**Background**

Small workshops that load machines, spray water-based coatings and polish small parts do this work by hand, and can't keep people in it. They need a floor-mounted six-axis industrial robot arm that a local integrator can install in a day. The maker is a small robot builder with its own machine shop.

**Goals**

- Carry 6 kg, with its centre up to 150 mm ahead of the tool face and 100 mm beside the tool's axis. Handling jolts reach 3 g.
- Reach 1045 mm from the waist's axis to the wrist centre.
- Turn at least 300 degrees at the waist, and tilt the tool at least 100 degrees either way.
- Move the three large axes at 120 deg/s or more, and the three wrist axes at 180 deg/s or more.
- Return to a taught point within 0.1 mm.
- Hold every axis still when power is cut.
- Keep the made parts under 1,000 dollars a robot.

**Constraints**

- 300 robots a year. The maker can't pay for permanent moulds or dies at that volume, and its two fitters work with ordinary straight keys.
- Mass at most 70 kg. The robot is set in place by a workshop crane.
- With the wrist straight, nothing that turns with the waist may stand more than 200 mm to either side of the arm's working plane through the waist, since cell posts are close.
- Floor plate: eight M10 anchors at 128 by 97 mm and 97 by 128 mm from the waist's axis, in all four quadrants.
- Tools are made to ISO 9409-1-40-4-M6.
- Drives and stop circuit stand in a separate cabinet on 220 V. Its cable ends in one size 24B connector.
- Polishing dust and coating mist settle on everything. They must stay out of gears, motors and contacts, and no cable may hang outside where it can snag or collect paint.

**Design reasoning**

**What six kilograms ask of each joint**

The payload weighs 59 N. Its centre can lie 96.5 + 150 = 246.5 mm from the wrist centre and 100 mm beside the axis, so the bend axis sees 59 x 0.266 = 16 N m and the flange axis 5.9 N m.

Links of 430 mm, and of 470 mm with a 120 mm offset at the elbow, start 130 mm ahead of the waist: 130 + 430 + 485 = 1045 mm. Stretched out, the payload is 1.18 m from the shoulder and takes 69 N m. I allow 25 kg of arm at 0.5 m, another 123 N m. At the elbow the payload takes 44 N m, and 10 kg at 0.25 m adds 25.

Motor torque x ratio x 0.8 for cycloidal reducers, or 0.7 for strain wave ones, gives the supply, unless the reducer's own rating is lower:

- Shoulder: 750 W and 126:1 give 240 N m for the 192 needed.
- Elbow: 400 W and 119:1 give 120 for 69.
- Roll: 200 W and 86:1 give 33 for 16.
- Bend: 100 W and 87:1 give 19 for 16.
- Flange: 50 W and 80:1 give 7.8 for 5.9.

At 3 g the shoulder needs about 580 N m of its 610 peak, and the payload alone takes 48 of the bend axis's 51. Gravity puts no torque on the waist, but it must start the arm. About 20 kg m² brought to 150 deg/s in 0.2 s takes 262 N m, between its rated 210 and its peak 620.

**Thirteen leads through a turning waist**

Six motors with two leads each and an earth wire make a bundle 19 mm across. I could wind it round a solid reducer inside the base, but between the reducer's 181 mm flange and the 240 mm drum there are only 29 mm, and the bundle needs 38 to fold back on itself. So the waist has a hollow cycloidal reducer with a 35 mm hole. A steel pipe of 32 mm, bored 28, passes through it, and the leads fill 35% of the bore.

The motor must then stand beside the axis. A pinion of 28 teeth drives a centre gear of 84, module 1.25, so it stands 70 mm off. With the reducer's 36.57:1 that makes 110:1. The motor turns with the turret under a sloping hood and lifts out through the opening under the hood's cover.

**One arm, on one side**

A yoke would hold the shoulder from both sides. Its second cheek would lie outside the motor's cap, which already ends at 149 mm. Another 44 mm leaves 7 mm for a bearing and its cover, and costs one more casting. I use a single upper arm on the far side, whose cover ends at 173 mm. The forearm lies in the plane through the waist's axis, so a load on its own axis passes about 30 mm from the middle of the shoulder's reducer, and I leave it to the reducer's own main bearings.

The price is twist: with the tool turned out sideways, the payload hangs up to 392 mm beside the arm's middle, 71 N m at 3 g. The arm is therefore a closed box, 44 mm thick, with walls of 6 to 9 mm. Without its far wall the same section would be about fifty times softer in torsion, before the two core holes are counted. Nine M8 on a 73 mm circle join it to the shoulder's output. At 610 N m they must hold 16.7 kN by friction; with 17 kN of preload each and a friction of 0.15 they hold 23.

The elbow's motor could sit at the shoulder and drive a belt through the arm. That saves 1.6 kg at 430 mm, under 7 N m of 240, and isn't worth a belt. It lies on the elbow's axis.

**A wrist that carries its own last motor**

The flange could be driven from the forearm by bevel gears. That couples two axes and adds gears to cut and shim. A 50 W motor only 84 mm long fits inside the wrist body and its cap, in line with its reducer. The bend motor lies across the fork and drives a flat strain wave unit by belt.

The roll axis must pass the leads of both, so its reducer is hollow and its motor sits 47.2 mm below, on a belt of 26 to 44 teeth. At 3 g the payload tilts that reducer's bearing with 180 N x 0.65 m = 117 N m, and about 6 kg of forearm and wrist at 0.33 m add 58: 175 of the 187 allowed. The forearm is a tube of 69 mm, bored 58; the same jolt stresses its root to about 10 MPa.

**Leads that swing instead of rub**

At shoulder and elbow the leads are tied to a steel guide on the reducer's case. It reaches through a slot in the arm's hub and turns them toward the axis. From there they swing freely under the arm's cover to a clip. At the bend axis the cores of the last motor lie as a flat band, wound like a clock spring between a nylon drum and cup. It runs between 575 and 805 degrees of wrap. Every moving length is gripped on both of its links.

**Metal for 300 a year**

The elbow housing would start as a block of about 20 kg if milled from solid, too much metal and milling for the 1,000 dollars, and the brief rules out dies. So links, gear case, bearing plate and most covers are sand cast in A356, with the links heat treated to T6. This asks for 1.1 degrees of draft on the large outsides, 2 mm of stock on machined faces, and openings in which the cores can stand. Heavy bosses need risers or chills.

Waist gears are 16MnCr5, hobbed, case hardened and ground in the bore. Motor plates, brackets and guides are laser-cut steel. Root ring, trunnion and pulleys are turned from 6061, and the tool flange from C45. The coil's drum and cup are sintered in PA12, which needs no mould. Motors, reducers, bearings, belts, seals and connector are bought.

**Dust outside, grease inside**

Covers lie on 1 mm NBR gaskets. At waist, shoulder and elbow a lip 4 mm high runs in a groove or step with 0.5 mm of play, packed with grease, so nothing rubs there. O-rings keep the grease in at the waist, shoulder, elbow and flange reducers.

**Building it and getting back in**

The waist drive is built on the bench, screwed under the turret and lowered into the base. Shoulder reducer, motor and upper arm follow, then the elbow, then the forearm with the wrist, both built on the bench. The fork's screws are reached with a straight key through the holes of the tube's root flange. The harness goes in next, from the arm's open side, and comes out the same way with all axes bolted up. Three M8 eyes, good for 80 kg each, take the crane's sling with the arm folded back.

**Against the brief**

- Payload: the steady torques above are met, with the arm's own mass still an estimate and the drag of the bend axis's sealed bearing not counted. At 3 g it isn't shown: the shoulder's 580 of 610 N m and the roll bearing's 175 of 187 rest on that estimate. The masses must be worked out from the model before release, and a reducer that then falls short needs the next size. The tilt on the main bearings is worked out only at the roll axis; at the other five it is to be confirmed with the suppliers and tested.
- Reach: met, 1045 mm.
- Travel: met, 330 degrees at the waist for 300 and 115 either way at the bend for 100.
- Speed: met, 140 to 160 deg/s on the large axes for 120 and 220 to 360 at the wrist for 180. The fastest motor runs at 4800 of 5000 rpm.
- Return within 0.1 mm: to be tested.
- Holding without power: each motor has a spring brake; to be tested under load.
- Mass: about 62 kg by estimate; to be weighed.
- Side room: met, 173 of 200 mm.
- Anchors, 220 V and connector: met, with eight 11 mm holes at 128 by 97 and 97 by 128 mm, 220 V motors and one size 24B housing.
- Tool face: met, with pitch circle, threads, pin hole, 50 mm outer pilot and 25 mm recess. A dowel for the reducer stands behind the recess, and its hole reaches 5 mm into the plate. A plate of 8.5 mm would leave 3.5 mm in front of it, too little for a tool's inner spigot. At 12.5 mm the recess is 6 mm deep and leaves 1.5 mm over that hole. Bend torque and roll tilt above are worked out with this plate.
- No outside cables: met for the robot's own leads, which all run inside links and covers. A tool's hose is clipped to a pillar outside on the arm, and a tool's cable has no way inside; whether it needs one is still to be asked of the buyer.
- Dust and mist: to be tested. Roll, bend and flange have plain gaps, without the greased lip, so their reducers are ordered with sealed main bearings. For roll and bend, the suppliers must confirm that these fit the same room. Their drag isn't known yet: at the bend axis, it and the wrist's own weight must stay within the 3 N m that the payload leaves.
- Cost: not costed. Sand castings, laser-cut plates and sintered nylon serve it; the made parts have yet to be quoted at 300 robots a year.
- Straight keys: shown for the fork's screws; a key's way to each of the others is to be traced in the model.
- Installing in a day: to be timed with an integrator.

Only the waist has a mechanical stop, a soft pin that bends in a crash and is replaced; the other axes rely on limits in the controller. If those fail, the arm can strike someone or tear live leads, so shoulder, elbow and roll need fixed stops too. This need is missed. Each stop has to be sized for its crash energy and given a seat in the castings. At shoulder and elbow it must act within the few degrees before the harness meets the arm's spoke. The roll axis turns 340 degrees, which leaves 20 for both halves of its stop and their give.

Some weak spots stay open. The pipe has 1.5 mm of room in the reducer's hole, so that hole must be confirmed with the supplier. The thick places of the castings depend on their chills, so the first castings must be cut open there. The flexing leads need a life test.

The model that follows has no stops at shoulder, elbow and roll. I hold back its release until they are in, the sums at 3 g are settled and the suppliers have confirmed the sealed bearings.

design.py (build123d, millimetres) builds the pieces and their assembly, and ends with product, the parts list, where each made piece names the folder of its shop programs. Its other words: bodies: what moves as one, the first standing still; joins: how the copies of a body hold; joints: a tree, each at 0 in the pose drawn; couples: gears, screws, belts and cables; cables: drawn only; order: each copy with the way it comes from, and how far; show: about six seconds of the product at work; stands: false if it is held, hung or bolted down; mounted: what a wall, door or bench holds; in_place: wound, tied or threaded where it sits; yearly: how many are made in a year; spec: the ratings, loads, sizes and flows of such a product; drives: what moves each axis; tools: tool points with their payload; tolerances: datums, sizes and fits that matter, by piece. Part 1 of 6:

FILE: design.py
"""Six-axis industrial robot arm: 6 kg payload, 1045 mm reach to the wrist centre."""

import math
from functools import cache
from itertools import pairwise
from typing import NamedTuple

from build123d import *


# ---------------------------------------------------------------- axes and pose
J2_X, J2_Z = -130, 370  # the shoulder axis: ahead of the waist axis, above the floor
ARM_LENGTH = 430  # J2 to J3
ELBOW_OFFSET = 120  # J3 to the forearm's axis
FOREARM_LENGTH = 470  # J3 to the wrist centre
BASE_TURN, ARM_LEAN, WRIST_DIP = 2, 33, 60
J3_X = J2_X + ARM_LENGTH * math.sin(math.radians(ARM_LEAN))
J3_Z = J2_Z + ARM_LENGTH * math.cos(math.radians(ARM_LEAN))
J4_Z, J5_X = J3_Z + ELBOW_OFFSET, J3_X - FOREARM_LENGTH

# ---------------------------------------------------------------- general
STOCK = 2  # on the machined faces of castings
DRAFT = 1.1  # on drums, hood and arm, which the pattern leaves slightly tapered
SLOPE = math.tan(math.radians(DRAFT))
PLAY = 0.04  # comes off each pilot and spigot
FIT = 0.02  # of a support bearing's ring: tight where it is pressed, loose where it floats
FLOAT = 0.5  # along the axis, beside a floating ring
DOWEL_GRIP = 6  # how deep the dowels of J4 and J5 are pressed into their through holes
CORD, GLAND = 2, 1.6  # an O-ring's cord, and the depth that it is squeezed into
THIN_CORD, THIN_GLAND, THIN_GROOVE = 1.5, 1.15, 2  # the O-rings at the motors' flat faces: their cord, and the depth and width of their glands in the castings
MOTOR_RING = 4  # how much larger than the motor's pilot such a ring is at J1, J2 and J3
LEAD = 0.5  # lead-in chamfers
SEAM, SEALED_SEAM = 1, 0.5  # between two links; at J1, J2 and J3, where the gap runs on round a lip as a labyrinth that is packed with grease
LIP, LIPS, SEAM_WIDTH = 4, {"J1": (122, 125), "J2": (71, 74), "J3": (60, 62)}, 12  # that lip, which touches nothing: its height and its radii; how far beside it the seam is faced
GASKET_SHEET, GASKET = 1, 0.8  # under each cover: as cut, and as squeezed
NOTCH_D, NOTCH_LENGTH = 3, 5  # at its zero, a pin lies in the two notches across a joint, which are on one radius; at J4 it drops into two reamed holes
KEY = {3: (1.2, 1.4), 4: (1.5, 1.8), 5: (2, 2.3), 6: (2.5, 2.8)}  # DIN 6885: how far a key of this width stands out, and the depth of its hub's keyway
PITCH = {2.5: 0.45, 3: 0.5, 4: 0.7, 5: 0.8, 6: 1, 8: 1.25}
CLEAR = {2.5: 2.9, 3: 3.4, 4: 4.5, 5: 5.5, 6: 6.6, 8: 9}
HEAD = {2.5: (4.5, 2), 3: (5.5, 2.5), 4: (7, 3), 5: (8.5, 4), 6: (10, 5), 8: (13, 6)}  # ISO 4762: across the head, key
X, Y, Z = Vector(1, 0, 0), Vector(0, 1, 0), Vector(0, 0, 1)


class Servo(NamedTuple):
    """An AC servo motor with brake and encoder. Its flange face is z = 0 and its shaft points along +z."""

    side: float
    corner: float
    length: float
    flange: float
    pilot: float
    circle: float
    screw: float
    shaft: float
    reach: float
    key: float
    end_screw: float
    wet: bool = False  # its face closes a reducer's grease in

    @property
    def collar(self):
        return COLLAR_HEIGHT if self.wet else PILOT_HEIGHT


SERVO_750 = Servo(80, 10, 132, 9, 70, 90, 6, 19, 35, 6, 6, True)
SERVO_400 = Servo(60, 7, 118, 7, 50, 70, 5, 14, 30, 5, 5, True)
SERVO_200 = Servo(60, 7, 95, 7, 50, 70, 5, 11, 30, 4, 4)
SERVO_100 = Servo(40, 7, 97, 5, 30, 46, 3, 8, 25, 3, 3)
SERVO_50 = SERVO_100._replace(length=84, wet=True)
PILOT_HEIGHT, COLLAR_HEIGHT, ENCODER_LENGTH = 3, 5, 26
PLUG_WIDTH, PLUG_LENGTH, PLUG_HEIGHT, SMALL_PLUG = 20, 18, 9, (14, 4)  # a motor's keyed socket, with a chamber for each of its two leads; its length and height on the 40 frame

# ---------------------------------------------------------------- base (heights above the floor)
FOOT, FOOT_CORNER, FOOT_TOP, FOOT_WEB, FOOT_RELIEF, RELIEF_WIDTH, PAD_START = 292, 35, 16, 14.5, 3, 88, 64  # a square plate on four corner pads
ANCHOR_FAR, ANCHOR_NEAR = 128, 97  # two M10 anchors in each corner
BASE_R, BASE_TOP, BASE_BORE_R, BASE_PARTING = 128.5, 189, 120, 12  # the drum
BOX_X, BOX_HALF, BOX_TOP, BOX_WALL = 212, 82, 180, 7  # the rear box
STOP_X, STOP_HALF, STOP_TOP = (150, 164), 17, 206  # the block on the box, behind the waist stop
STOP_PIN_X, STOP_PIN_D, STOP_PIN, BUFFER_D = 139, 10, 50, 18  # a soft steel pin in a rubber sleeve; a crash at full speed (63 J) bends it at about 900 N m, and it is replaced
DECK, DECK_BOSS_R, DECK_UNDER, DECK_TOP = (70, 80), 68, 66, 86
HATCH_D, HATCH_SEAT_D, HATCH_SEAT, HATCH_RIM, HATCH_SHEET = 198, 224, 7, 15, 2
PLATE_HALF, PLATE_Z, PLATE_SHEET, WINDOW_HALF, WINDOW_Z = 70, (21, 171), 4, 58, (27, 165)
SOCKET_AT, SOCKET_CUTOUT, SOCKET_HOLES = (26, 96), (35, 108), (32, 130)  # size 24B bulkhead housing
BOARD_AT, BOARD_SIZE, BOARD_HOLES, BOARD_THICK, STANDOFF = (-26, 122), (56, 60), (47, 51), 1.6, 10
CELL_D, CELL_LENGTH, CELL_AT = 26, 50, (-28, 56)  # ER26500
DECK_RIBS = (60, 120, 180, 240, 300)
BASE_EARTH_R, BASE_EARTH_ANGLE, DECK_RING_D = 44, 45, 80  # the earth screw under the deck, and the O-ring on it
DRAIN_R, DRAIN_Z, DRAIN_D, DRAIN_BEAD, OUTLET_DEPTH = 32, 74, 6.5, 17, 11  # the J1 grease leaves under the reducer, through a bead in the deck
BASE_CLIP_AT = (85, 45)  # x, and the height of its boss
# Each P-clip is smaller than its bundle, so that its cushion grips: 13 leads make 19 across, 9 leads in their sheath 16, 5 leads 11, and 2 leads 9.
CLIP_BAND, CLIP_WIDTH, CLIP_ARM, TRUNK_D, BRANCH_D, FOREARM_D = 1.5, 12, 7, 18, 15, 10
LEAD_CLIP, LEAD_CLIP_WIDTH = {"d": 8, "band": 0.8, "arm": 4.2}, 8  # the small one round the 2 leads of J6
LARGE_POWER_D, POWER_D, ENCODER_D, EARTH_D = 6, 5, 4, 2.5  # the leads: J1 and J2; J3 to J6; every encoder; the earth wire
SHEATH_D, SHEATH_FLAT = 16, (21, 10.5)  # the braided sheath round the 9 leads that cross J2 and J3: round, and where they lie flat in two rows
GROMMET, GROMMET_SQUEEZE, GROMMET_GRIP, GROMMET_SLIT = 6, 1, 0.6, 0.3  # the slit rubber discs in fork and wrist, which are larger than their seats and have holes smaller than their leads by the grip

# ---------------------------------------------------------------- J1 drive (heights above the floor)
J1_OUTPUT, J1_OUTPUT_D, J1_OUTPUT_CIRCLE = 82, 120, 96  # the reducer's output, bolted to the deck
J1_FLANGE, J1_FLANGE_D, J1_CIRCLE, J1_PILOT_D, J1_PILOT_TOP = (118, 140), 181, 163, 140, 148  # its case, bolted to the gear case
J1_BORE, J1_INPUT_FACE = 35, 132  # the RV-27C's through hole, which only the cable pipe enters, and the face where that hole ends
J1_CRANK_Z, J1_CRANK_GEAR_D, J1_SUN_D = (133, 141), 32.5, 47.5  # the three crank gears over that face; their pitch circle, and that of the input's teeth between them
J1_SLEEVE_D, J1_SLEEVE_TOP = 50, 187  # its hollow input, which is supplied loose; two bearings in the gear case hold it over that face
GEAR_MODULE, WHEEL_TEETH, PINION_TEETH, BACKLASH = 1.25, 84, 28, 0.08  # centre gear and pinion
WHEEL_Z, WHEEL_CIRCLE, PINION_Z, PINION_TEETH_TOP, PINION_HUB_D = (160, 174), 62, 158, 175, 30
J1_MOTOR_X = GEAR_MODULE * (WHEEL_TEETH + PINION_TEETH) / 2
CASE_TOP, CASE_ROOF, CASE_D, CASE_PLAY, CASE_BODY_D, CASE_CIRCLE = 194, 180, 236, 0.15, 200, 218  # the gear case
PIPE_D, PIPE_BORE, PIPE_END, PIPE_SEAT, PIPE_FLANGE_D, PIPE_FLANGE, PIPE_CIRCLE = 32, 28, 60, 198, 58, 3, 50  # the cable pipe
PIPE_SPIGOT_D, PIPE_SPIGOT_Z, PIPE_MOUTH_D = 38, 189, 34  # above the sleeve it is centred in the gear case's roof, and its bore flares where the leads bend away
SEAL_D, SEAL_WIDTH = 52, 7  # its lip seal
SLEEVE_BEARING, SLEEVE_BEARING_Z = (J1_SLEEVE_D, 65, 7), (144, CASE_ROOF)  # two 6810: under the centre gear in the bearing plate, over it in the roof
BEARING_SHOULDER, BEARING_SHOULDER_D = 2, SLEEVE_BEARING[1] - 4  # the thickness of the shoulder that the lower one stands on, and the bore of the shoulders behind both
BEARING_HUB_D, BEARING_PLATE_Z, BEARING_PLATE_CIRCLE, BEARING_PLATE_SCREWS = 92, (152, 158), 127, (50, 180, 310)  # that plate's hub, its rim, and its screws, which fit in one position only
WHEEL_ROOM_D, WHEEL_SEAT_D, WHEEL_SEAT, PINION_ROOM_D = 114, 76, 8, 44  # the gear case round the centre gear; the sleeve's flange under that gear; the room round the pinion
BRACKET_X, BRACKET_FOOT, BRACKET_HEIGHT, BRACKET_Y, BRACKET_SHEET, BRACKET_CLIP_Z = -30, 24, 52, (-12, 26), 2, 237  # the harness bracket
BRACKET_TURN, GREASE_INLET_AT = 90, (-12, 37)  # it stands on the near side, where a straight key reaches its screws through the hood's opening

# ---------------------------------------------------------------- turret
DISC_R, DISC_BOTTOM, DISC_TOP = 128, BASE_TOP + SEALED_SEAM, 222
LUG_X, LUG_HALF, LUG_TOP = -141, 10, 209  # the lug that meets the waist stop
LUG_ROUND, FOOT_BLEND, HOOD_BLEND = 2.5, 3, 8  # the lug's edges; the blends at the feet of lug and post, and of the hood
HOOD_Y, HOOD_X, HOOD_CORNER, HOOD_CHAMFER, TURRET_WALL = (-76, 66), 150, 36, (10, 16), 7
HOOD_TOP, HOOD_FALL = 374, 0.4  # the cover's seat: its height on the waist axis, and its slope
FLARE = ((123, 222), (133, 270), (172, 307))  # radius and height of the neck's hollow front
OVERHANG = ((126, 223), (145, 240), (160, 268))  # and of the hood's rounded underside
SHOULDER_R, SHOULDER_Y = 78, (-91, 68.5)  # the drum, from its cap to the arm
SHOULDER_BORE_R = 71
LOBE_R, LOBE_DROP, LOBE_ANGLE, LOBE_BLEND = 34, 80, 230, 15  # the cap's lobe over the motor's plug
SHOULDER_CAP, SHOULDER_CAP_CHAMFER, CAP_WALL = 57, 23, 4
SHOULDER_SCREW_R, SHOULDER_SCREW_ANGLES, SHOULDER_SLOT, SHOULDER_SEAT = 72, (70, 180, 255, 350), 14, 7
POST_AT, POST_R, POST_TOP = (-19, -110), 12, 298  # the lifting eye's post
# The robot is folded back and lifted on a sling of three legs: two on the turret's eyes, and one on the elbow's. Its centre of mass then lies inside and under the three, with or without a tool.
# One that can't be folded hangs by the elbow's eye alone, which bears its whole weight and lies far above its centre of mass.
FAR_POST_AT, FAR_POST_Z = (-28, 84), (328, 364)  # the second eye's lug, on the hood's far side
EYE_THREAD, EYE_SEAT_D = 19, 18  # the depth of an eye's thread, and its spot face
PAD_X, PAD_Z, PAD_Y, PAD_HOLES = (26, 80), (230, 274), -82, ((34, 71), (237, 259))  # the side pad with four M5
PAD_FEED, PAD_FEED_Z = 12, (232, 242)  # the wall's thickness where the disc feeds that pad in the mould, and the heights between which it runs out
HOOD_COVER, HOOD_COVER_X, HOOD_COVER_Y, HOOD_COVER_CORNER = 3, (-43, 153), (-64, 54), 24  # the cover on the hood; its x runs down the slope
HOOD_WINDOW_X, HOOD_WINDOW_Y, HOOD_RIM = (-28, 132), (-51, 42), 8  # the J1 motor lifts out through it

# ---------------------------------------------------------------- J2 and J3 drives (along y)
class Cycloid(NamedTuple):
    """A cycloidal reducer between a motor and the upper arm; its places are values of y."""

    motor: float  # the motor's flange face
    back: float
    flange: tuple
    front: float  # the case's end
    output: float
    flange_d: float
    pilot_d: float
    circle: float
    screws: int
    output_d: float
    output_circle: float
    output_screws: int
    output_screw: float
    web: float  # of the arm's boss
    vent: float  # how far from the axis the grease outlet lies
    guide: float  # where the harness guide stands on its case, between two screws: degrees from the rear toward the top
    guide_root: float  # how far from the axis that guide rises
    guide_lean: float  # and how it leans toward the axis

    @property
    def floor(self):
        """The floor of its seat."""
        return self.back - 1

    @property
    def start(self):
        """The angle from the guide to the first screw of its case."""
        return 180 / self.screws


J2_UNIT = Cycloid(-9, 6, (22, 42), 56, 68, 133, 113, 123, 16, 94, 73, 9, 8, 14, 48, 292.5, 69.5, 7)
J3_UNIT = Cycloid(24, 38, (48, 62), 88, 100, 110, 88, 100, 12, 80, 62, 12, 6, 12, 38, 127.5, 57, 0)
BOSS_RECESS, BOSS_DOWEL_R, BOSS_RING_D = 4, 19, 23  # the arm's seat, dowel and O-ring on each output
ZERO_ANGLES = {"J2": 40, "J3": 0}  # of the notches, which meet with the upper arm upright and the forearm square to it
J2_RANGE, J3_RANGE = (-135, 75), (-65, 125)  # from those zeros
# The harness crosses J2 and J3 tied to a steel guide, which stands on the reducer's case, reaches through a slot in the arm's hub, and turns it toward the axis.
# From there to a clip on the arm it swings freely under the arm's cover, in bends of 60 radius, and of 36 at the ends of the range.
GUIDE_SHEET, GUIDE_WIDTH, GUIDE_TOP, GUIDE_BEND, GUIDE_TIP, GUIDE_EARS = 2, 15, 163.5, 20, 25, (3, 22)  # its strip, the y of its tongue, the inner radius of its bend, and its end with the ears that keep the tie on
TIE_WIDTH, TIE_THICK, TIE_HEAD, TIE_Y, TIE_R = 3.6, 1.2, (6, 4, 5), 138, 31  # the cable ties, and their places on upright and tongue

# ---------------------------------------------------------------- upper arm (z from J2 to J3, x to the rear)
ARM_Y, ARM_PARTING, ARM_EDGE = (104, 148), 139, 10
ARM_WALL, ARM_SIDE, ARM_BACK = 7, 9, 8  # it is a closed box: its near wall, its edges and its far wall
ARM_FRONT = ((-72, 26), (-32, 215), (-65, 418))  # three points of each curved edge
ARM_REAR = ((76.5, -5), (87, 140), (57, 415))
ARM_HOLE_D, ARM_HOLES = 46, ((26, 132), (24, 295))
ARM_CLIP_R, ARM_EARTH_AT, ARM_BOSS = 140, (52, 215), 14  # from each axis to its harness clip; the earth screw; the bosses behind the far wall's threads, across and deep
SPOKE_CLEAR, SPOKE_FLOOR, BOSS_RIM, SLOT_ROUND = 19, 11, 28, 6.5  # at each hub: the degrees between guide and spoke at the ends of the range, the spoke's floor, the boss's rim, and the slot's corners
GUSSET, GUSSET_ROUND = (20, 40, 30), 5  # at the shoulder that rim is a thick gusset: how far its foot reaches into the well, its height and its blend; the round in its corners with the spoke
GUSSET_POCKET_D, GUSSET_SPOT_D = 16, 14  # the output's screws stand in cored pockets in it, on spot faces
SWEEP, SWEEP_RELIEF = ((20, 34), (120, 14)), 2  # the far face is relieved where the harness swings: from the axis, and to each side; its depth
ARM_COVER_Y, ARM_COVER_INSET, ARM_SCREW_INSET, ARM_COVER_WALL, ARM_SPOT_FACE = (154, 173), 6, 12, 4, 1.5  # the cover over the harness: its flange and its top; its edge and its screws, from the arm's edge
ARM_DOME_R, ARM_DOME_INSET, ARM_DOME_TAPER = 63.5, 18.5, 25  # its foot over the hubs and between them
ARM_HUB_SCREW_R, ARM_HUB_SCREWS, ARM_LUG_R = 68, {"J2": (200, 250, 300, 350), "J3": (35, 95)}, 5.5  # its screws at the hubs, on lugs
HOSE_POST_D, HOSE_POST, HOSE_POST_STUD = 12, 8, 12  # a pillar on the cover, by the front edge, for the clip of a tool's hose

# ---------------------------------------------------------------- elbow housing (from J3)
ELBOW_R, ELBOW_Y = 65, (-71, 94)  # the drum, from its cap to the arm
ELBOW_BORE_R, CHAMBER_R = 61, 60  # round the motor, and round the reducer
DUCT_X, DUCT_Y, DUCT_TOP, DUCT_CORNER = (26, 41), 93, 160, 215  # the harness's duct from the drum to the box: its front wall, far side, top, and y + z along its chamfer
DUCT_ROOM = ((24, 40), (88, 40), (88, 106), (58, 146), (24, 146))  # its opening to the rear
DUCT_CLIP_AT, DUCT_EARTH_AT, PLUG_BLOCK_AT = (77, 80), (44, 60), (46, 124)  # y and z of the clip's loop, the earth screw and the plug block's far face
PLUG_BLOCK, PLUG_PITCH, PLUG_BLOCK_FOOT = (20, 24, 22), 10, (2, 12, 34)  # the forearm's harness plugs in here
ELBOW_CAP, ELBOW_CAP_CHAMFER, ELBOW_SCREW_R, ELBOW_SLOT, ELBOW_SEAT = 29, 14, 60, 11, 5
BOX4_HALF, BOX4_CHAMFER, BOX4_REAR, BOX4_INSIDE, BOX4_CORNER = 48, 11, 62, 41.5, 70  # the box round the J4 drive
RING_R, RING_X, RING_BLEND = 50.5, (-115, -98), (62, -76)  # its round front, and the cone that blends it in
NECK_HALF, NECK_WALL, NECK_FRONT, NECK_LOW, NECK_WINDOW = 37, 5.5, ((-87, 74), (-79, 34), (-64, 0)), 25, 36  # between drum and box
TOP_PADS, TOP_PAD_SIZE, TOP_PAD_Z = (-60, 29), (14, 43), 177
ZERO_PAD_END, ZERO_PAD_HALF, ZERO_PAD_Z = -76, 7, 171  # the low pad on the round front, for the zero pin of J4
ZERO_PIN_X = -108.5  # that pin goes down through the pad into the root ring
TOP_POST_AT, TOP_POST_Z = (-12, 66), (98, 130)  # the third eye's lug, on the box's far side
ELBOW_COVER, ELBOW_COVER_HALF, ELBOW_COVER_SCREW = 8, 46, 38.5  # the rear cover

# ---------------------------------------------------------------- J4 drive (along x, from J3)
J4_OUTPUT, J4_OUTPUT_D, J4_OUTPUT_CIRCLE, J4_DOWEL_R = -105, 70, 62, 24  # the reducer's output
J4_FLANGE, J4_FLANGE_D, J4_CIRCLE, J4_SHAFT_D, J4_BORE, J4_SHAFT_CIRCLE = (-87, -73), 90, 84, 30, 21, 26  # its case and its hollow input
BULKHEAD, LEDGE_X, LEDGE_Y, LEDGE_Z = -65, -37, (26, 38), (105, 145)  # the reducer's wall, and the ledges for the motor plate
J4_DROP, J4_PLATE, J4_TRAVEL = 47.2, 6, 3  # the motor's axis under the forearm's, its plate, and how far a jack screw moves that each way
BELT_WINDOW_AT, BELT_WINDOW_D = (-55, 95), 18  # in the far wall: the belt is guided on and its tension gauged through it
ELBOW_BRACKET_Z = 133  # the harness bracket on that plate
ROOT_D, ROOT_X, ROOT_RECESS_D, ROOT_RECESS = 92, (-116, -102), 70, 2.5  # the root ring
SLEEVE_D, SLEEVE_BORE, SLEEVE_END, SLEEVE_FLANGE_D, SLEEVE_FLANGE, SLEEVE_CIRCLE = 20, 16.5, -30, 36, 4, 28  # the cable sleeve


class Pulley(NamedTuple):
    """A pulley for a 3M toothed belt: flange from z = 0 to 1, teeth above it. Below is either a hub with a set screw, or a recess."""

    teeth: int
    bore: float
    key: float = 0
    hub: tuple = (0, 0)  # across, long
    set_screw: float = 0
    recess: tuple = (0, 0)  # across, deep


BELT_PITCH, BELT_BACK, PULLEY_WIDTH, PULLEY_FLANGE, PULLEY_LEAD, GROOVE_D, GROOVE_DEPTH, GROOVE_FLANK = 3, 1.2, 9.5, 1, 1.3, 2, 1.2, 12
PULLEY_TOP = PULLEY_FLANGE + PULLEY_WIDTH
ROLL_PULLEY, ROLL_MOTOR_PULLEY = Pulley(44, J4_BORE, recess=(J4_SHAFT_D, 5)), Pulley(26, SERVO_200.shaft, SERVO_200.key, (24, 8), 4)
BEND_PULLEY, BEND_MOTOR_PULLEY = Pulley(24, 10, 3, recess=(15, 3)), Pulley(22, SERVO_100.shaft, SERVO_100.key, (18, 7), 3)
ROLL_BELT_X, ROLL_BELT_WIDTH, BEND_BELT_Y, BEND_BELT_WIDTH = -56, 9, -62, 6
BELT_MIDDLE = PULLEY_FLANGE + PULLEY_WIDTH / 2  # from a pulley's origin
J4_SHAFT_END = ROLL_BELT_X - BELT_MIDDLE + ROLL_PULLEY.recess[1]

# ---------------------------------------------------------------- forearm tube (along x, from J3)
FORK_END = 157  # from the wrist centre
TUBE_X = (FORK_END - FOREARM_LENGTH, ROOT_X[0])
TUBE_D, TUBE_ROOT_D, TUBE_ROOT, TUBE_TIP_D, TUBE_TIP, TUBE_BLEND = 69, 96, 7, 87, 8, 2
TUBE_CIRCLE, TUBE_SCREWS = 79, 12  # in both flanges alike, so that a straight key reaches the fork's screws through the root's holes
TUBE_BORE, TUBE_SPIGOT_D, TUBE_SPIGOT = 58, 58, 4

# ---------------------------------------------------------------- wrist fork and covers (from the wrist centre)
CHEEK_R, FORK_HALF, FORK_Y, FORK_BOX_END, FORK_CONE_START = 42.5, 36, (-60, 44), 143, 95
BODY_HALF = 30
THROAT, THROAT_R = 60, 10.5  # the end of the gap between the cheeks
KINK_X, KINK_ANGLE = 107, 18  # where the belt cover's seat turns in toward the tube
COVER_FLANGE, COVER_RISE, COVER_TAIL, COVER_DISH = 6, 8, ((98, -74), (143, -53)), 10  # the belt cover
COVER_BOSS_R, COVER_BAR = 30, 22
COVER_SCREWS = ((-38, 0), (62, 29), (62, -29), (137, 29), (137, -29))
CABLE_COVER_Y, CABLE_COVER_DOME, CABLE_COVER_ROOM = (51, 66), (37, 31, 137.5), (34, 28, 134)  # the far cover: its flange and its top; radius, half width and end of its dome and its room
CABLE_COVER_SCREWS = ((-38, 0), (62, 31.5), (62, -31.5), (137, 30), (137, -30))

# ---------------------------------------------------------------- J5 drive (along y)
J5_OUTPUT, J5_OUTPUT_D, J5_OUTPUT_CIRCLE, J5_DOWEL_R, J5_SEAT, J5_SCREW_MOUTH = -28.5, 48, 30, 20, -24.5, -15  # the reducer's output, and the counterbores for its screws
J5_FLANGE, J5_FLANGE_D, J5_CIRCLE, J5_PILOT_D, J5_PILOT_END = (-53, -39), 70, 64, 56, -32  # its case
J5_MOTOR_X, J5_MOTOR_Y, J5_PLATE, J5_POCKET_X, J5_POCKET_HALF, J5_WINDOW_X, J5_WINDOW_HALF = 88.5, -42, 3, (64.5, 117), 31, (66.5, 116), 21.5  # the motor, its plate, and their pocket and window
FORK_CLIP_AT, FORK_EARTH_AT = (50, -5), (50, 19)  # x and z of the screws for the J6 leads' clip and for the earth
FORK_HOLES_AT = {"J6": ((7, -17), (14, -11)), "J5": ((16, -1), (14, 8)), "earth": ((7, 14),)}  # y and z of the holes in the fork's grommet, one for each lead
IDLE_BEARING, IDLE_BEARING_Y = (55, 68, 7), 33  # 6711, in the far cheek
TRUNNION_Y, TRUNNION_FLANGE_D, TRUNNION_CIRCLE, TRUNNION_BORE, TRUNNION_STEP = (28.5, 42.5), 58, 46.5, 38, 31  # it turns with the wrist body; its grommet sits on the step
# Round J5 the cores of J6 lie side by side, laced to one flat band. It is wound like a clock spring, between a drum on the trunnion and a cup on the fork.
COIL_BAND, COIL_Y, COIL_CORES = 1.8, (46, 58.5), (7.5, 5)  # its thickness and its edges; the width of its power cores and of its encoder pairs
COIL_ENTRY, COIL_WRAP, COIL_BUNCH = -60, 630, 2.5  # where it comes in, from the rear toward the top; its degrees as drawn; the power by which its turns bunch toward the cup
DRUM_R, DRUM_BORE_R, DRUM_SPIGOT, DRUM_WINDOW = 15, 12.5, 4.5, (-162, -124)  # the drum's hub, its spigot in the trunnion, and the window that the band goes in by
CUP_R, CUP_WALL, CUP_WINDOW, COIL_PLAY = 29, 1.5, (-57, -29), 0.5  # the cup's bore, wall and window; beside the band and the drum
CUP_SCREWS, CUP_TAB = ((39.5, -3.5), (39.5, 7.5)), 4  # the cup's tab on the fork: its screws, and its thickness and rim
WRIST_SLOT_AT = (3, -3.5)  # x and z of the band's slot in the trunnion's grommet

# ---------------------------------------------------------------- wrist body, nose and flange (z along the tool, from the wrist centre)
NECK_R, NECK_FLARE, BODY_END, CHIN, CHIN_HALF = 29.5, (43, 49), 57, 31.5, 19  # the neck, where it widens to the nose, and its flat underside
WRIST_CAP_SEAT, WRIST_CAP_TOP, WRIST_CAP_SIZE = -27, -44, (64, 54)
MOTOR_POCKET, MOTOR_POCKET_R, J6_MOTOR_Z = 43.5, 10.5, 46  # the motor goes in from the cap, and is screwed to the neck's end wall
NOSE_D, NOSE_RING, NOSE_NECK_D, NOSE_END, NOSE_CIRCLE = 62, 66, 49, 74, 54  # the nose is the J6 reducer's case
J6_PILOT_D, J6_PILOT, J6_DOWEL_R, J6_OUTPUT_D, J6_OUTPUT, J6_OUTPUT_DOWEL_R = 38, 3, 23, 47, 84, 13
# Pitch circle, threads, pin hole, 50 h8 pilot and 25 H7 recess are those of ISO 9409-1-40-4-M6. The plate is thick enough for the recess to end in front of the reducer's dowel.
FLANGE_D, FLANGE_CIRCLE, FLANGE_BORE, FLANGE_FACE = 50, 40, 12, 96.5
FLANGE_RECESS_D, FLANGE_RECESS, FLANGE_GRIP = 25, 6, 5  # the recess: across, deep; the metal under the heads of the output's screws

# ---------------------------------------------------------------- where the links and their axes stand
ALONG_Y, ALONG_X = Location(Plane((0, 0, 0), X, Y)), Location(Plane((0, 0, 0), Y, X))  # lay a round piece's z along y, along x
BASE = Rot(0, 0, BASE_TURN)
TURRET = Location()
ARM = Pos(J2_X, 0, J2_Z) * Rot(0, ARM_LEAN, 0)
ELBOW = Pos(J3_X, 0, J3_Z)
FORK = Pos(J5_X, 0, J4_Z)
WRIST = FORK * Rot(0, -90 - WRIST_DIP, 0)
ON_J2, ON_J3, ON_J5 = Pos(J2_X, 0, J2_Z) * ALONG_Y, ELBOW * ALONG_Y, FORK * ALONG_Y
ON_J4 = ELBOW * Pos(0, 0, ELBOW_OFFSET) * ALONG_X
ARM_AT_J2, ARM_AT_J3 = ARM * ALONG_Y, ARM * Pos(0, 0, ARM_LENGTH) * ALONG_Y
AT_J2_GUIDE, AT_J3_GUIDE = ON_J2 * Rot(0, 0, -J2_UNIT.guide), ON_J3 * Rot(0, 0, -J3_UNIT.guide)
FLIP = Rot(180, 0, 0)


# ================================================================ features
class Holes(NamedTuple):
    """A set of like holes: their mouths, and the way out of them. kind: "drill", "tap" or "ream"."""

    name: str
    at: list
    out: Vector
    kind: str
    d: float
    depth: float
    through: bool = False
    recess: tuple = (0, 0)  # a counterbore: across, deep
    sink: float = 0  # a countersink of 90 degrees: across

    def stages(self):
        """The diameters that the hole has, each with its depth."""
        blind = {"drill": [], "tap": [(self.d - PITCH.get(self.d, 0), self.depth + 3 * PITCH.get(self.d, 0))], "ream": [(self.d - 0.2, self.depth + 1)]}
        return [(self.d, self.depth), *([] if self.through else blind[self.kind]), *([self.recess] if self.recess[0] else [])]


class Cut(NamedTuple):
    """A machined face or pocket: its floor, the way out of it, and how high it is cleared. kind: "face", "pocket" or "seat" (a round fit, with a lead-in)."""

    name: str
    floor: Face
    out: Vector
    height: float
    kind: str = "pocket"


def at_x(x):
    return Plane.YZ.offset(x)


def at_y(y):
    return Plane.XZ.offset(-y)


def at_z(z):
    return Plane.XY.offset(z)


def polar(r, angle):
    return Vector(r * math.cos(math.radians(angle)), r * math.sin(math.radians(angle)))


def spots(plane, points):
    return [plane.from_local_coords(tuple(p)) for p in points]


def ring(plane, circle, count, start=0, centre=(0, 0)):
    """Points on a bolt circle."""
    return spots(plane, [Vector(centre) + polar(circle / 2, start + 360 * k / count) for k in range(count)])


def grid(plane, us, vs):
    return spots(plane, [(u, v) for u in us for v in vs])


def about(middle, span):
    return middle - span / 2, middle + span / 2


def disc(plane, d, centre=(0, 0)):
    with BuildSketch(plane) as s:
        with Locations(centre):
            Circle(d / 2)
    return s.sketch.face()


def rect(plane, us, vs, r=0):
    with BuildSketch(plane) as s:
        with Locations((sum(us) / 2, sum(vs) / 2)):
            Rectangle(abs(us[1] - us[0]), abs(vs[1] - vs[0]))
        if r:
            fillet(s.vertices(), r)
    return s.sketch.face()


def outline(plane, points):
    with BuildSketch(plane) as s:
        Polygon(*[tuple(p)[:2] for p in points], align=None)
    return s.sketch.face()


def block(xs, ys, zs, r=0):
    """A box between limits, all its edges rounded."""
    with BuildPart() as p:
        extrude(rect(at_z(zs[0]), xs, ys), zs[1] - zs[0], Z)
        if r:
            fillet(p.edges(), r)
    return p.solid()


def rod(start, way, d, length):
    return Solid.make_cylinder(d / 2, length, Plane(start, z_dir=way))


def drafted(face, plane, length, taper=DRAFT):
    """A face of the XY plane, laid on plane and drawn out with draft; a negative length goes against the plane's normal."""
    solid = Solid.extrude_taper(face if face.normal_at().Z > 0 else -face, Z * abs(length), taper)
    return plane.location * (solid if solid.center().Z * length > 0 else solid.mirror(Plane.XY))


def dish(face, plane, length, taper, r):
    """A drafted body whose far edges are rounded."""
    solid = drafted(face, plane, length, taper)
    return solid.fillet(r, solid.edges().group_by(Axis(plane.origin, plane.z_dir * length))[-1])


def corners(profile):
    """The points of a turned profile (r, z); a third number is that corner's chamfer."""
    points = []
    for before, here, after in zip([profile[-1], *profile], profile, [*profile[1:], profile[0]]):
        corner = Vector(here[:2])
        for other in (before, after) if len(here) > 2 else (None,):
            points.append(tuple(corner + (Vector(other[:2]) - corner).normalized() * here[2] if other else corner)[:2])
    return points


def spun(profile, place=Location(), blend=0):
    """A profile (r, z) revolved about z; blend rounds all its corners that lie off the axis."""
    with BuildPart() as p:
        with BuildSketch(Plane.XZ) as s:
            Polygon(*corners(profile), align=None)
            if blend:
                fillet([v for v in s.vertices() if v.X > 0], blend)
        revolve(axis=Axis.Z)
    return place * p.solid()


def bore(name, plane, out, d, height, kind="pocket", centre=(0, 0)):
    return Cut(name, disc(plane, d, centre), out, height, kind)


def notch(name, plane, out, r, angle, centre=(0, 0)):
    """A zero notch in a rim of radius r; plane is the seam."""
    return bore(name, plane.offset(-NOTCH_LENGTH * plane.z_dir.dot(out)), out, NOTCH_D, NOTCH_LENGTH, centre=tuple(polar(r, angle) + centre)[:2])


def groove(name, plane, out, radii, height, centre=(0, 0)):
    """A cut between two radii; plane is its floor."""
    with BuildSketch(plane) as s:
        with Locations(centre):
            Circle(radii[1])
            Circle(radii[0], mode=Mode.SUBTRACT)
    return Cut(name, s.sketch.face(), out, height)


def beside_lip(joint, plane, out, centre=(0, 0)):
    """The seam outside a joint's lip; plane is the seam."""
    return groove(f"{joint} seam", plane, out, (LIPS[joint][1], LIPS[joint][1] + SEAM_WIDTH), LIP, centre)


def lip_rebate(joint, plane, out, centre=(0, 0)):
    """The room for the other link's lip; plane is the seam."""
    return bore(f"{joint} rebate for the lip", plane.offset(-LIP * plane.z_dir.dot(out)), out, 2 * (LIPS[joint][1] + SEALED_SEAM), LIP, centre=centre)


def motor_gland(plane, out, servo, centre=(0, 0)):
    """The groove for the O-ring under a motor's flange; plane is the motor's face."""
    radii = about((servo.pilot + MOTOR_RING + THIN_CORD) / 2, THIN_GROOVE)
    return groove("groove for the motor's O-ring", plane.offset(-THIN_GLAND * plane.z_dir.dot(out)), out, radii, THIN_GLAND, centre)


def sector(plane, angles, r, apex=(0, 0)):
    """A fan between two angles, which reaches past a circle of radius r."""
    return outline(plane, [apex, *[polar(2 * r, angles[0] + (angles[1] - angles[0]) * k / 4) + Vector(apex) for k in range(5)]])


def keyway(bore_d, key, zs):
    """A hub's keyway, on +x."""
    return block((0, bore_d / 2 + KEY[key][1]), about(0, key), zs)


def machine(cuts):
    """Takes the cuts off the part in hand."""
    for cut in cuts:
        extrude(cut.floor, cut.height, cut.out, mode=Mode.SUBTRACT)
        if cut.kind == "seat":
            r, mouth = cut.floor.edge().radius, cut.floor.center() + cut.out * (cut.height - LEAD)
            add(Solid.make_cone(r, r + LEAD, LEAD, Plane(mouth, z_dir=cut.out)), mode=Mode.SUBTRACT)


def drill(*sets):
    """Makes the holes in the part in hand. Threads are plain, at their major diameter."""
    for stage in range(3):
        tools = [rod(p, -holes.out, *holes.stages()[stage]) for holes in sets if stage < len(holes.stages()) for p in holes.at]
        if tools:
            add(tools, mode=Mode.SUBTRACT)
    for holes in sets:
        if holes.sink:
            add([Solid.make_cone(holes.sink / 2, 1, holes.sink / 2 - 1, Plane(p, z_dir=-holes.out)) for p in holes.at], mode=Mode.SUBTRACT)


def clearance(name, at, out, screw, depth, recess=(0, 0)):
    return Holes(name, at, out, "drill", CLEAR[screw], depth, True, recess)


def tapped(name, at, out, screw, depth, through=False, recess=(0, 0)):
    return Holes(name, at, out, "tap", screw, depth, through, recess)


def motor_holes(plane, servo, centre=(0, 0)):
    return ring(plane, servo.circle, 4, 45, centre)


def eye_hole(name, at, z):
    return tapped(name, spots(at_z(z + STOCK), [at]), Z, 8, EYE_THREAD, recess=(EYE_SEAT_D, STOCK))


def clip_reach(d, band=CLIP_BAND, arm=CLIP_ARM):
    """From the middle of a P-clip's loop to its screw."""
    return d / 2 + band + arm


# ================================================================ base
ANCHOR_POINTS = [(a * u, b * v) for u, v in ((ANCHOR_FAR, ANCHOR_NEAR), (ANCHOR_NEAR, ANCHOR_FAR)) for a in (1, -1) for b in (1, -1)]
PLATE_POINTS = [(y, z) for y in about(0, PLATE_HALF + WINDOW_HALF) for z in (PLATE_Z[0] + 7, sum(PLATE_Z) / 2, PLATE_Z[1] - 7)]
HATCH_CIRCLE = (HATCH_D + HATCH_SEAT_D) / 2
BASE_CAST_TOP = BASE_TOP + LIP + STOCK
DRAIN_MOUTH = Vector(0, BASE_R + (BASE_TOP - DRAIN_Z) * SLOPE + 0.3, DRAIN_Z)
BASE_HOLES = {
    "anchors": Holes("anchor holes", spots(at_z(FOOT_TOP), ANCHOR_POINTS), Z, "drill", 11, FOOT_TOP, True, (21, 1.6)),
    "floor dowels": Holes("floor dowels", spots(at_z(0), [(-ANCHOR_FAR, 66), (-ANCHOR_FAR, -66)]), -Z, "ream", 8, 8),
    "output": clearance("J1 output screws", ring(at_z(DECK_UNDER), J1_OUTPUT_CIRCLE, 8, 22.5), -Z, 8, J1_OUTPUT - DECK_UNDER),
    "dowel": Holes("J1 dowel", ring(at_z(J1_OUTPUT), J1_OUTPUT_CIRCLE, 1), Z, "ream", 8, 10),
    "hatch": tapped("base cover screws", ring(at_z(HATCH_SEAT), HATCH_CIRCLE, 6, 30), -Z, 4, HATCH_RIM - HATCH_SEAT, True),
    "clip": tapped("harness clip", [Vector(BASE_CLIP_AT[0], clip_reach(TRUNK_D), BASE_CLIP_AT[1])], -Z, 5, 10),
    "earth": tapped("earth screw", ring(at_z(DECK_UNDER), 2 * BASE_EARTH_R, 1, BASE_EARTH_ANGLE), -Z, 5, 8.5),
    "plate": tapped("connector plate screws", spots(at_x(BOX_X), PLATE_POINTS), X, 4, 9),
    "stop": Holes("stop pin", [Vector(STOP_PIN_X, 0, BOX_TOP)], Z, "ream", STOP_PIN_D, STOP_PIN - STOP_TOP + BOX_TOP),
    "drain": Holes("grease drain", [Vector(0, DRAIN_R, J1_OUTPUT - GLAND)], Z, "drill", DRAIN_D, J1_OUTPUT - GLAND - DRAIN_Z + DRAIN_D / 2 + 0.5),
    "outlet": tapped("grease outlet", [DRAIN_MOUTH], Y, 8, OUTLET_DEPTH),
    "gallery": Holes("grease gallery", [DRAIN_MOUTH - Y * OUTLET_DEPTH], Y, "drill", DRAIN_D, DRAIN_MOUTH.Y - OUTLET_DEPTH - DRAIN_R - 0.5),
}


def base_cuts():
    return [
        Cut("foot pads", rect(at_z(0), about(0, FOOT + 4), about(0, FOOT + 4), FOOT_CORNER), -Z, STOCK, "face"),
        bore("cover seat", at_z(HATCH_SEAT), -Z, HATCH_SEAT_D, HATCH_SEAT),
        bore("screw face under the deck", at_z(DECK_UNDER), -Z, 116, STOCK),
        bore("lip seal seat", at_z(DECK_UNDER + SEAL_WIDTH), -Z, SEAL_D, SEAL_WIDTH, "seat"),
        bore("clip boss", at_z(BASE_CLIP_AT[1]), -Z, 24, STOCK, "face", (BASE_CLIP_AT[0], clip_reach(TRUNK_D))),
        bore("top of the lip", at_z(BASE_TOP + LIP), Z, 2 * BASE_R + 3, STOCK),
        bore("bore of the lip", at_z(BASE_TOP), Z, 2 * LIPS["J1"][0], LIP),
        beside_lip("J1", at_z(BASE_TOP), Z),
        notch("J1 zero notch", at_z(BASE_TOP), Z, BASE_R, 90),
        bore("J1 output seat", at_z(J1_OUTPUT), Z, J1_OUTPUT_D, DECK_TOP - J1_OUTPUT, "seat"),
        bore("O-ring recess", at_z(J1_OUTPUT - GLAND), Z, DECK_RING_D, GLAND),
        Cut("connector face", rect(at_x(BOX_X), about(0, 2 * BOX_HALF + 2), (BASE_PARTING - 1, BOX_TOP + 1), 1), X, 6, "face"),
    ]

@cache
def base_skin():
    """The base from outside, as cast. It is drawn along z."""
    foot_r = BASE_R + (BASE_TOP - FOOT_WEB) * SLOPE
    with BuildPart() as p:
        foot = rect(Plane.XY, about(0, FOOT), about(0, FOOT), FOOT_CORNER)
        add([drafted(foot, at_z(BASE_PARTING), to - BASE_PARTING, 2) for to in (-STOCK, FOOT_TOP)])
        fillet(p.edges().group_by(Axis.Z)[-1], 1.2)
        with BuildSketch(at_z(FOOT_WEB)):  # leaves the four corner pads
            Circle(foot_r + 11)
            Rectangle(2 * FOOT, 2 * PAD_START)
            Rectangle(2 * PAD_START, 2 * FOOT)
        extrude(amount=FOOT_TOP, mode=Mode.SUBTRACT)
        relief = [(-RELIEF_WIDTH / 2, FOOT_RELIEF), (RELIEF_WIDTH / 2, FOOT_RELIEF), (RELIEF_WIDTH / 2 + 8, -STOCK), (-RELIEF_WIDTH / 2 - 8, -STOCK)]
        for plane in (Plane.XZ, Plane.YZ):
            extrude(outline(plane, relief), FOOT, both=True, mode=Mode.SUBTRACT)
        with BuildSketch(Plane.XZ) as drum:
            Polygon((0, BASE_PARTING), (foot_r + 9, BASE_PARTING), (foot_r + 9, FOOT_WEB), (foot_r, FOOT_WEB), (BASE_R - (LIP + STOCK) * SLOPE, BASE_CAST_TOP), (0, BASE_CAST_TOP), align=None)
            fillet(drum.vertices().sort_by_distance((foot_r, FOOT_WEB, 0))[0], 8)
        revolve(axis=Axis.Z)
        with BuildSketch(mode=Mode.PRIVATE) as plan:  # the rear box, blended into the drum
            Circle(foot_r - 1.5)
            add(rect(Plane.XY, (0, BOX_X + 4.5), about(0, 2 * BOX_HALF)))
            fillet(plan.vertices().group_by(Axis.X)[-1], 7)
            fillet([v for v in plan.vertices() if abs(abs(v.Y) - BOX_HALF) < 0.01 and v.X < BASE_R], 14)
        box = drafted(plan.face(), at_z(BASE_PARTING), BOX_TOP - BASE_PARTING)
        add(box.fillet(3.5, box.edges().group_by(Axis.Z)[-1]))
        add(drafted(rect(Plane.XY, STOP_X, about(0, 2 * STOP_HALF + 0.8), 3), at_z(BOX_TOP - 2), STOP_TOP - BOX_TOP + 2))
    return p.solid()


@cache
def base_rooms():
    """The cup for the waist drive, and the cable room under the deck with the rear box."""
    hole_r = SEAL_D / 2 - 4
    bead = rod((0, DECK_BOSS_R - 7, DRAIN_Z), Y, DRAIN_BEAD, BASE_R - DECK_BOSS_R + 7)
    with BuildPart() as cup:
        add(spun([(0, DECK_TOP - 2), (J1_OUTPUT_D / 2 - 3, DECK_TOP - 2), (J1_OUTPUT_D / 2 - 3, DECK_TOP), (DECK_BOSS_R, DECK_TOP), (DECK_BOSS_R + 6, DECK[1]), (BASE_BORE_R, DECK[1], 5), (BASE_BORE_R, BASE_CAST_TOP), (0, BASE_CAST_TOP)]))
        add(bead, mode=Mode.SUBTRACT)
    with BuildPart() as cellar:
        mouth = [(0, -STOCK), (HATCH_SEAT_D / 2 - STOCK, -STOCK), (HATCH_SEAT_D / 2 - STOCK, HATCH_SEAT - STOCK), (HATCH_D / 2, HATCH_SEAT - STOCK), (HATCH_D / 2, HATCH_RIM)]
        add(spun([*mouth, (BASE_BORE_R + 4, HATCH_RIM, 3), (BASE_BORE_R + 2, DECK[0], 4), (DECK_BOSS_R + 4, DECK[0]), (58, DECK_UNDER - STOCK), (hole_r, DECK_UNDER - STOCK), (hole_r, DECK_TOP - 2), (0, DECK_TOP - 2)]))
        with BuildPart():
            add(block((60, BOX_X - 12), about(0, 2 * (BOX_HALF - BOX_WALL - 2)), (BASE_PARTING + BOX_WALL, BOX_TOP - BOX_WALL), 5))
            add(rod(Z * (DECK[0] - 7), Z, 2 * BASE_R + 1, BASE_TOP), mode=Mode.SUBTRACT)
        extrude(rect(at_x(BOX_X - 20), about(0, 2 * WINDOW_HALF), WINDOW_Z, 8), 26, X)
        for angle in DECK_RIBS:
            extrude(outline(Plane.XZ.rotated((0, 0, angle)), [(61, DECK[1]), (61, DECK_UNDER - 2), (BASE_BORE_R + 5, 36), (BASE_BORE_R + 5, DECK[1])]), 4, both=True, mode=Mode.SUBTRACT)
        add(rod((BASE_CLIP_AT[0], clip_reach(TRUNK_D), BASE_CLIP_AT[1] - STOCK), Z, 16, DECK[1] - BASE_CLIP_AT[1]), mode=Mode.SUBTRACT)
        add(bead, mode=Mode.SUBTRACT)
        add(block((BASE_R - 6, STOP_PIN_X + 12), about(0, 24), (BOX_TOP - 31, BOX_TOP), 4), mode=Mode.SUBTRACT)  # the stop pin's socket
    return cup.solid(), cellar.solid()


def make_base():
    with BuildPart() as p:
        add(base_skin())
        for room in base_rooms():
            add(room, mode=Mode.SUBTRACT)
        machine(base_cuts())
        drill(*BASE_HOLES.values())
    return p.part


# ================================================================ turret and shoulder cap
J2 = (J2_X, J2_Z)
SHOULDER_MID_R = SHOULDER_R + SHOULDER_Y[1] * SLOPE  # at the parting, y = 0
SHOULDER_CAP_R = SHOULDER_MID_R + SHOULDER_Y[0] * SLOPE
SHOULDER_SCREWS = [polar(SHOULDER_SCREW_R, a) for a in SHOULDER_SCREW_ANGLES]
CASE_POINTS = [polar(CASE_CIRCLE / 2, a) for a in range(45, 316, 30)]
HOOD_SEAT = Plane((0, 0, HOOD_TOP), (1, 0, -HOOD_FALL), (HOOD_FALL, 0, 1))
HOOD_POINTS = [
    *[(x, y) for x in (HOOD_COVER_X[0] + 7, sum(HOOD_WINDOW_X) / 2 - 10, HOOD_WINDOW_X[1] - 12) for y in (HOOD_COVER_Y[0] + 6, HOOD_COVER_Y[1] - 6)],
    (HOOD_COVER_X[1] - 14, sum(HOOD_COVER_Y) / 2),
]
TURRET_HOLES = {
    "case": tapped("gear case screws", spots(at_z(CASE_TOP), CASE_POINTS), -Z, 8, 18),
    "dowel": Holes("gear case dowel", [Vector(-CASE_CIRCLE / 2, 0, CASE_TOP)], -Z, "ream", 8, 10),
    "reducer": tapped("J2 reducer screws", ring(at_y(J2_UNIT.flange[0]), J2_UNIT.circle, J2_UNIT.screws, J2_UNIT.guide + J2_UNIT.start, J2), Y, 5, 14.5),
    "motor": tapped("J2 motor screws", motor_holes(at_y(J2_UNIT.motor), SERVO_750, J2), -Y, 6, 8.5),
    "vent": tapped("J2 grease outlet", [Vector(J2_X, J2_UNIT.motor, J2_Z + J2_UNIT.vent)], -Y, 8, J2_UNIT.floor - J2_UNIT.motor, True),
    "cap": tapped("shoulder cap screws", spots(at_y(SHOULDER_Y[0]), [s + J2 for s in SHOULDER_SCREWS]), -Y, 5, 11),
    "pad": tapped("side pad", grid(at_y(PAD_Y), *PAD_HOLES), -Y, 5, 7),
    "hood": tapped("hood cover screws", spots(HOOD_SEAT, HOOD_POINTS), HOOD_SEAT.z_dir, 4, HOOD_RIM + 2, True),
    "eye": eye_hole("lifting eye", POST_AT, POST_TOP),
    "far eye": eye_hole("far lifting eye", FAR_POST_AT, FAR_POST_Z[1]),
}


def lobed(r):
    """The shoulder cap's outline about J2, where its round part has the radius r."""
    lobe_r, blend = LOBE_R + r - SHOULDER_R, LOBE_BLEND + SHOULDER_R - r
    lobe, normal = Vector(SHOULDER_R - LOBE_R, -LOBE_DROP), polar(1, LOBE_ANGLE)
    off = normal.dot(lobe) + lobe_r + blend
    hollow = normal * off + polar(math.sqrt((r + blend) ** 2 - off**2), LOBE_ANGLE + 90)
    with BuildSketch() as s:
        with BuildLine():
            round_part = ThreePointArc((r, 0), (-r, 0), hollow.normalized() * r)
            waist = RadiusArc(round_part @ 1, hollow - normal * blend, blend)
            flank = Line(waist @ 1, lobe + normal * lobe_r)
            tip = ThreePointArc(flank @ 1, lobe + polar(lobe_r, 300), lobe + (lobe_r, 0))
            Line(tip @ 1, (r, 0))
        make_face()
    return s.sketch.face()


def turret_cuts():
    unit = J2_UNIT
    return [
        bore("underside", at_z(DISC_BOTTOM), -Z, -2 * LUG_X + 6, STOCK, "face"),
        bore("gear case seat", at_z(CASE_TOP), -Z, CASE_D, CASE_TOP - DISC_BOTTOM, "seat"),
        groove("groove for the base's lip", at_z(DISC_BOTTOM + LIP), -Z, (LIPS["J1"][0] - SEALED_SEAM, LIPS["J1"][1] + SEALED_SEAM), LIP),
        notch("J1 zero notch", at_z(DISC_BOTTOM), -Z, BASE_R, 90),
        bore("arm seam", at_y(SHOULDER_Y[1]), Y, 2 * SHOULDER_R + 2, STOCK, "pocket", J2),
        lip_rebate("J2", at_y(SHOULDER_Y[1]), Y, J2),
        notch("J2 zero notch", at_y(SHOULDER_Y[1]), Y, SHOULDER_R, ZERO_ANGLES["J2"], J2),
        bore("J2 flange face", at_y(unit.flange[0]), Y, unit.flange_d + 3, STOCK, "pocket", J2),
        bore("J2 reducer seat", at_y(unit.floor), Y, unit.pilot_d, unit.flange[0] - unit.floor, "seat", J2),
        Cut("cap face", at_y(SHOULDER_Y[0]).location * Pos(J2) * lobed(SHOULDER_R + 1), -Y, STOCK, "face"),
        bore("J2 motor face", at_y(unit.motor), -Y, 110, STOCK, "pocket", J2),
        bore("J2 motor seat", at_y(unit.floor), -Y, SERVO_750.pilot, unit.floor - unit.motor, "seat", J2),
        motor_gland(at_y(unit.motor), -Y, SERVO_750, J2),
        Cut("cover seat", rect(HOOD_SEAT, (HOOD_COVER_X[0] - 1, HOOD_COVER_X[1] + 22), (HOOD_Y[0] - 1, HOOD_Y[1] + 1), 11), HOOD_SEAT.z_dir, 5, "face"),
    ]


def column(wall):
    """The neck and the sloping hood; with a wall, the room in them."""
    rear, floor = HOOD_X - wall, DISC_TOP if wall else DISC_TOP - 8
    top = HOOD_TOP + (-HOOD_RIM if wall else STOCK + 1.3) * math.hypot(1, HOOD_FALL)
    side = outline(Plane.XY, [(-178, floor), (rear, floor), (rear, top - HOOD_FALL * rear), (-75, top + HOOD_FALL * 75), (-178, 345)])
    with BuildPart() as p:
        add([drafted(side, Plane.XZ, -HOOD_Y[0] - wall), drafted(side, Plane.XZ, wall - HOOD_Y[1])])
        fillet([p.edges().group_by(Axis.Y)[end].sort_by(Axis.X)[-1] for end in (0, -1)], HOOD_CORNER - wall)
        for y, way in zip(HOOD_Y, (-1, 1)):  # the chamfers along the slope
            bevel = Plane((0, y - way * HOOD_CHAMFER[0], HOOD_TOP), z_dir=(HOOD_FALL, way * HOOD_CHAMFER[1] / HOOD_CHAMFER[0], 1))
            split(bisect_by=bevel.offset(-wall), keep=Keep.BOTTOM)
        for curve, start in ((FLARE, 90), (OVERHANG, -90)):
            points = [(r - wall * 1.15, z + wall / 2) for r, z in curve]
            last = (205, 328) if curve is FLARE else (points[-1][0], 420)
            with BuildSketch(Plane.XZ.rotated((0, 0, start))):
                with BuildLine():
                    ThreePointArc(*points)
                    Polyline(points[-1], last, (260, last[1]), (260, 200), (points[0][0], 200), points[0])
                make_face()
            revolve(axis=Axis.Z, revolution_arc=180, mode=Mode.SUBTRACT)
    return p.solid()


def eye_post(at, wall, zs):
    """A lifting eye's post, ribbed to a wall."""
    (x, y), out = at, math.copysign(1, at[1])
    with BuildPart() as p:
        with BuildSketch(at_z(zs[0] - STOCK)):
            with BuildLine():
                ThreePointArc((x - POST_R, y), (x, y + out * POST_R), (x + POST_R, y))
                Polyline((x + POST_R, y), (x + POST_R + 1.5, wall), (x - POST_R - 1.5, wall), (x - POST_R, y))
            make_face()
        extrude(amount=zs[1], dir=Z)
        split(bisect_by=Plane((x, y, zs[1] + STOCK - 0.3), z_dir=(0, out * SLOPE, 1)), keep=Keep.BOTTOM)
        split(bisect_by=Plane((x, y, zs[0]), z_dir=(0, -out * SLOPE, 1)), keep=Keep.TOP)
    return p.solid()


@cache
def turret_skin():
    """The turret from outside, as cast. It is drawn along y."""
    axis = Plane.XZ.shift_origin((J2_X, 0, J2_Z))
    with BuildPart() as p:
        with BuildSketch(Plane.XZ) as s:
            Polygon((0, DISC_BOTTOM - STOCK), (DISC_R, DISC_BOTTOM - STOCK), (DISC_R, DISC_TOP), (0, DISC_TOP + 6), align=None)
            fillet(s.vertices().sort_by_distance((DISC_R, DISC_TOP, 0))[0], 2.5)
        revolve(axis=Axis.Z)
        add(column(0))
        add([drafted(lobed(SHOULDER_MID_R), axis, STOCK - SHOULDER_Y[0]), drafted(disc(Plane.XY, 2 * SHOULDER_MID_R), axis, -SHOULDER_Y[1] - STOCK)])
        lug = outline(Plane.XY, [(LUG_X, DISC_BOTTOM - STOCK), (-DISC_R + 8, DISC_BOTTOM - STOCK), (-DISC_R + 8, LUG_TOP + 2), (LUG_X, LUG_TOP)])
        with BuildPart() as stop:
            add([drafted(lug, Plane.XZ, way * LUG_HALF, 3) for way in (1, -1)])
            fillet([e for e in stop.edges() if abs((e @ 0.5).Y) > LUG_HALF - 0.1 and (e @ 0.5).Z > DISC_BOTTOM and (e @ 0.5).X < -DISC_R], LUG_ROUND)
        fillet([e for e in p.edges() if abs(math.hypot((e @ 0.5).X, (e @ 0.5).Y) - DISC_R) < 0.01 and DISC_BOTTOM < (e @ 0.5).Z < LUG_TOP + 3 and (e @ 0.5).X < 0], FOOT_BLEND)
        add([eye_post(POST_AT, HOOD_Y[0] + 3, (DISC_TOP - 4, POST_TOP)), eye_post(FAR_POST_AT, HOOD_Y[1] - 14, FAR_POST_Z)])
        fillet([e for e in p.edges() if (e @ 0.5).Y < HOOD_Y[0] - 1 and DISC_TOP < (e @ 0.5).Z < DISC_TOP + 4 and e.length < 50], FOOT_BLEND)
        with BuildPart():  # the hood's near side flows into the disc
            wall, foot = HOOD_Y[0], HOOD_Y[0] - HOOD_BLEND
            with BuildSketch(at_x(-DISC_R)):
                with BuildLine():
                    RadiusArc((foot, DISC_TOP), (wall + 0.2, DISC_TOP + HOOD_BLEND), -HOOD_BLEND * 1.1)
                    Polyline((wall + 0.2, DISC_TOP + HOOD_BLEND), (wall + 0.2, DISC_TOP), (foot, DISC_TOP))
                make_face()
            extrude(amount=2 * DISC_R)
            add(rod(Z * DISC_BOTTOM, Z, 2 * FLARE[0][0] - 3, J2_Z), mode=Mode.INTERSECT)
        add(drafted(rect(Plane.XY, PAD_X, PAD_Z, 3), at_y(HOOD_Y[0] + 1), HOOD_Y[0] + 1 - PAD_Y, 4))
    return p.solid()
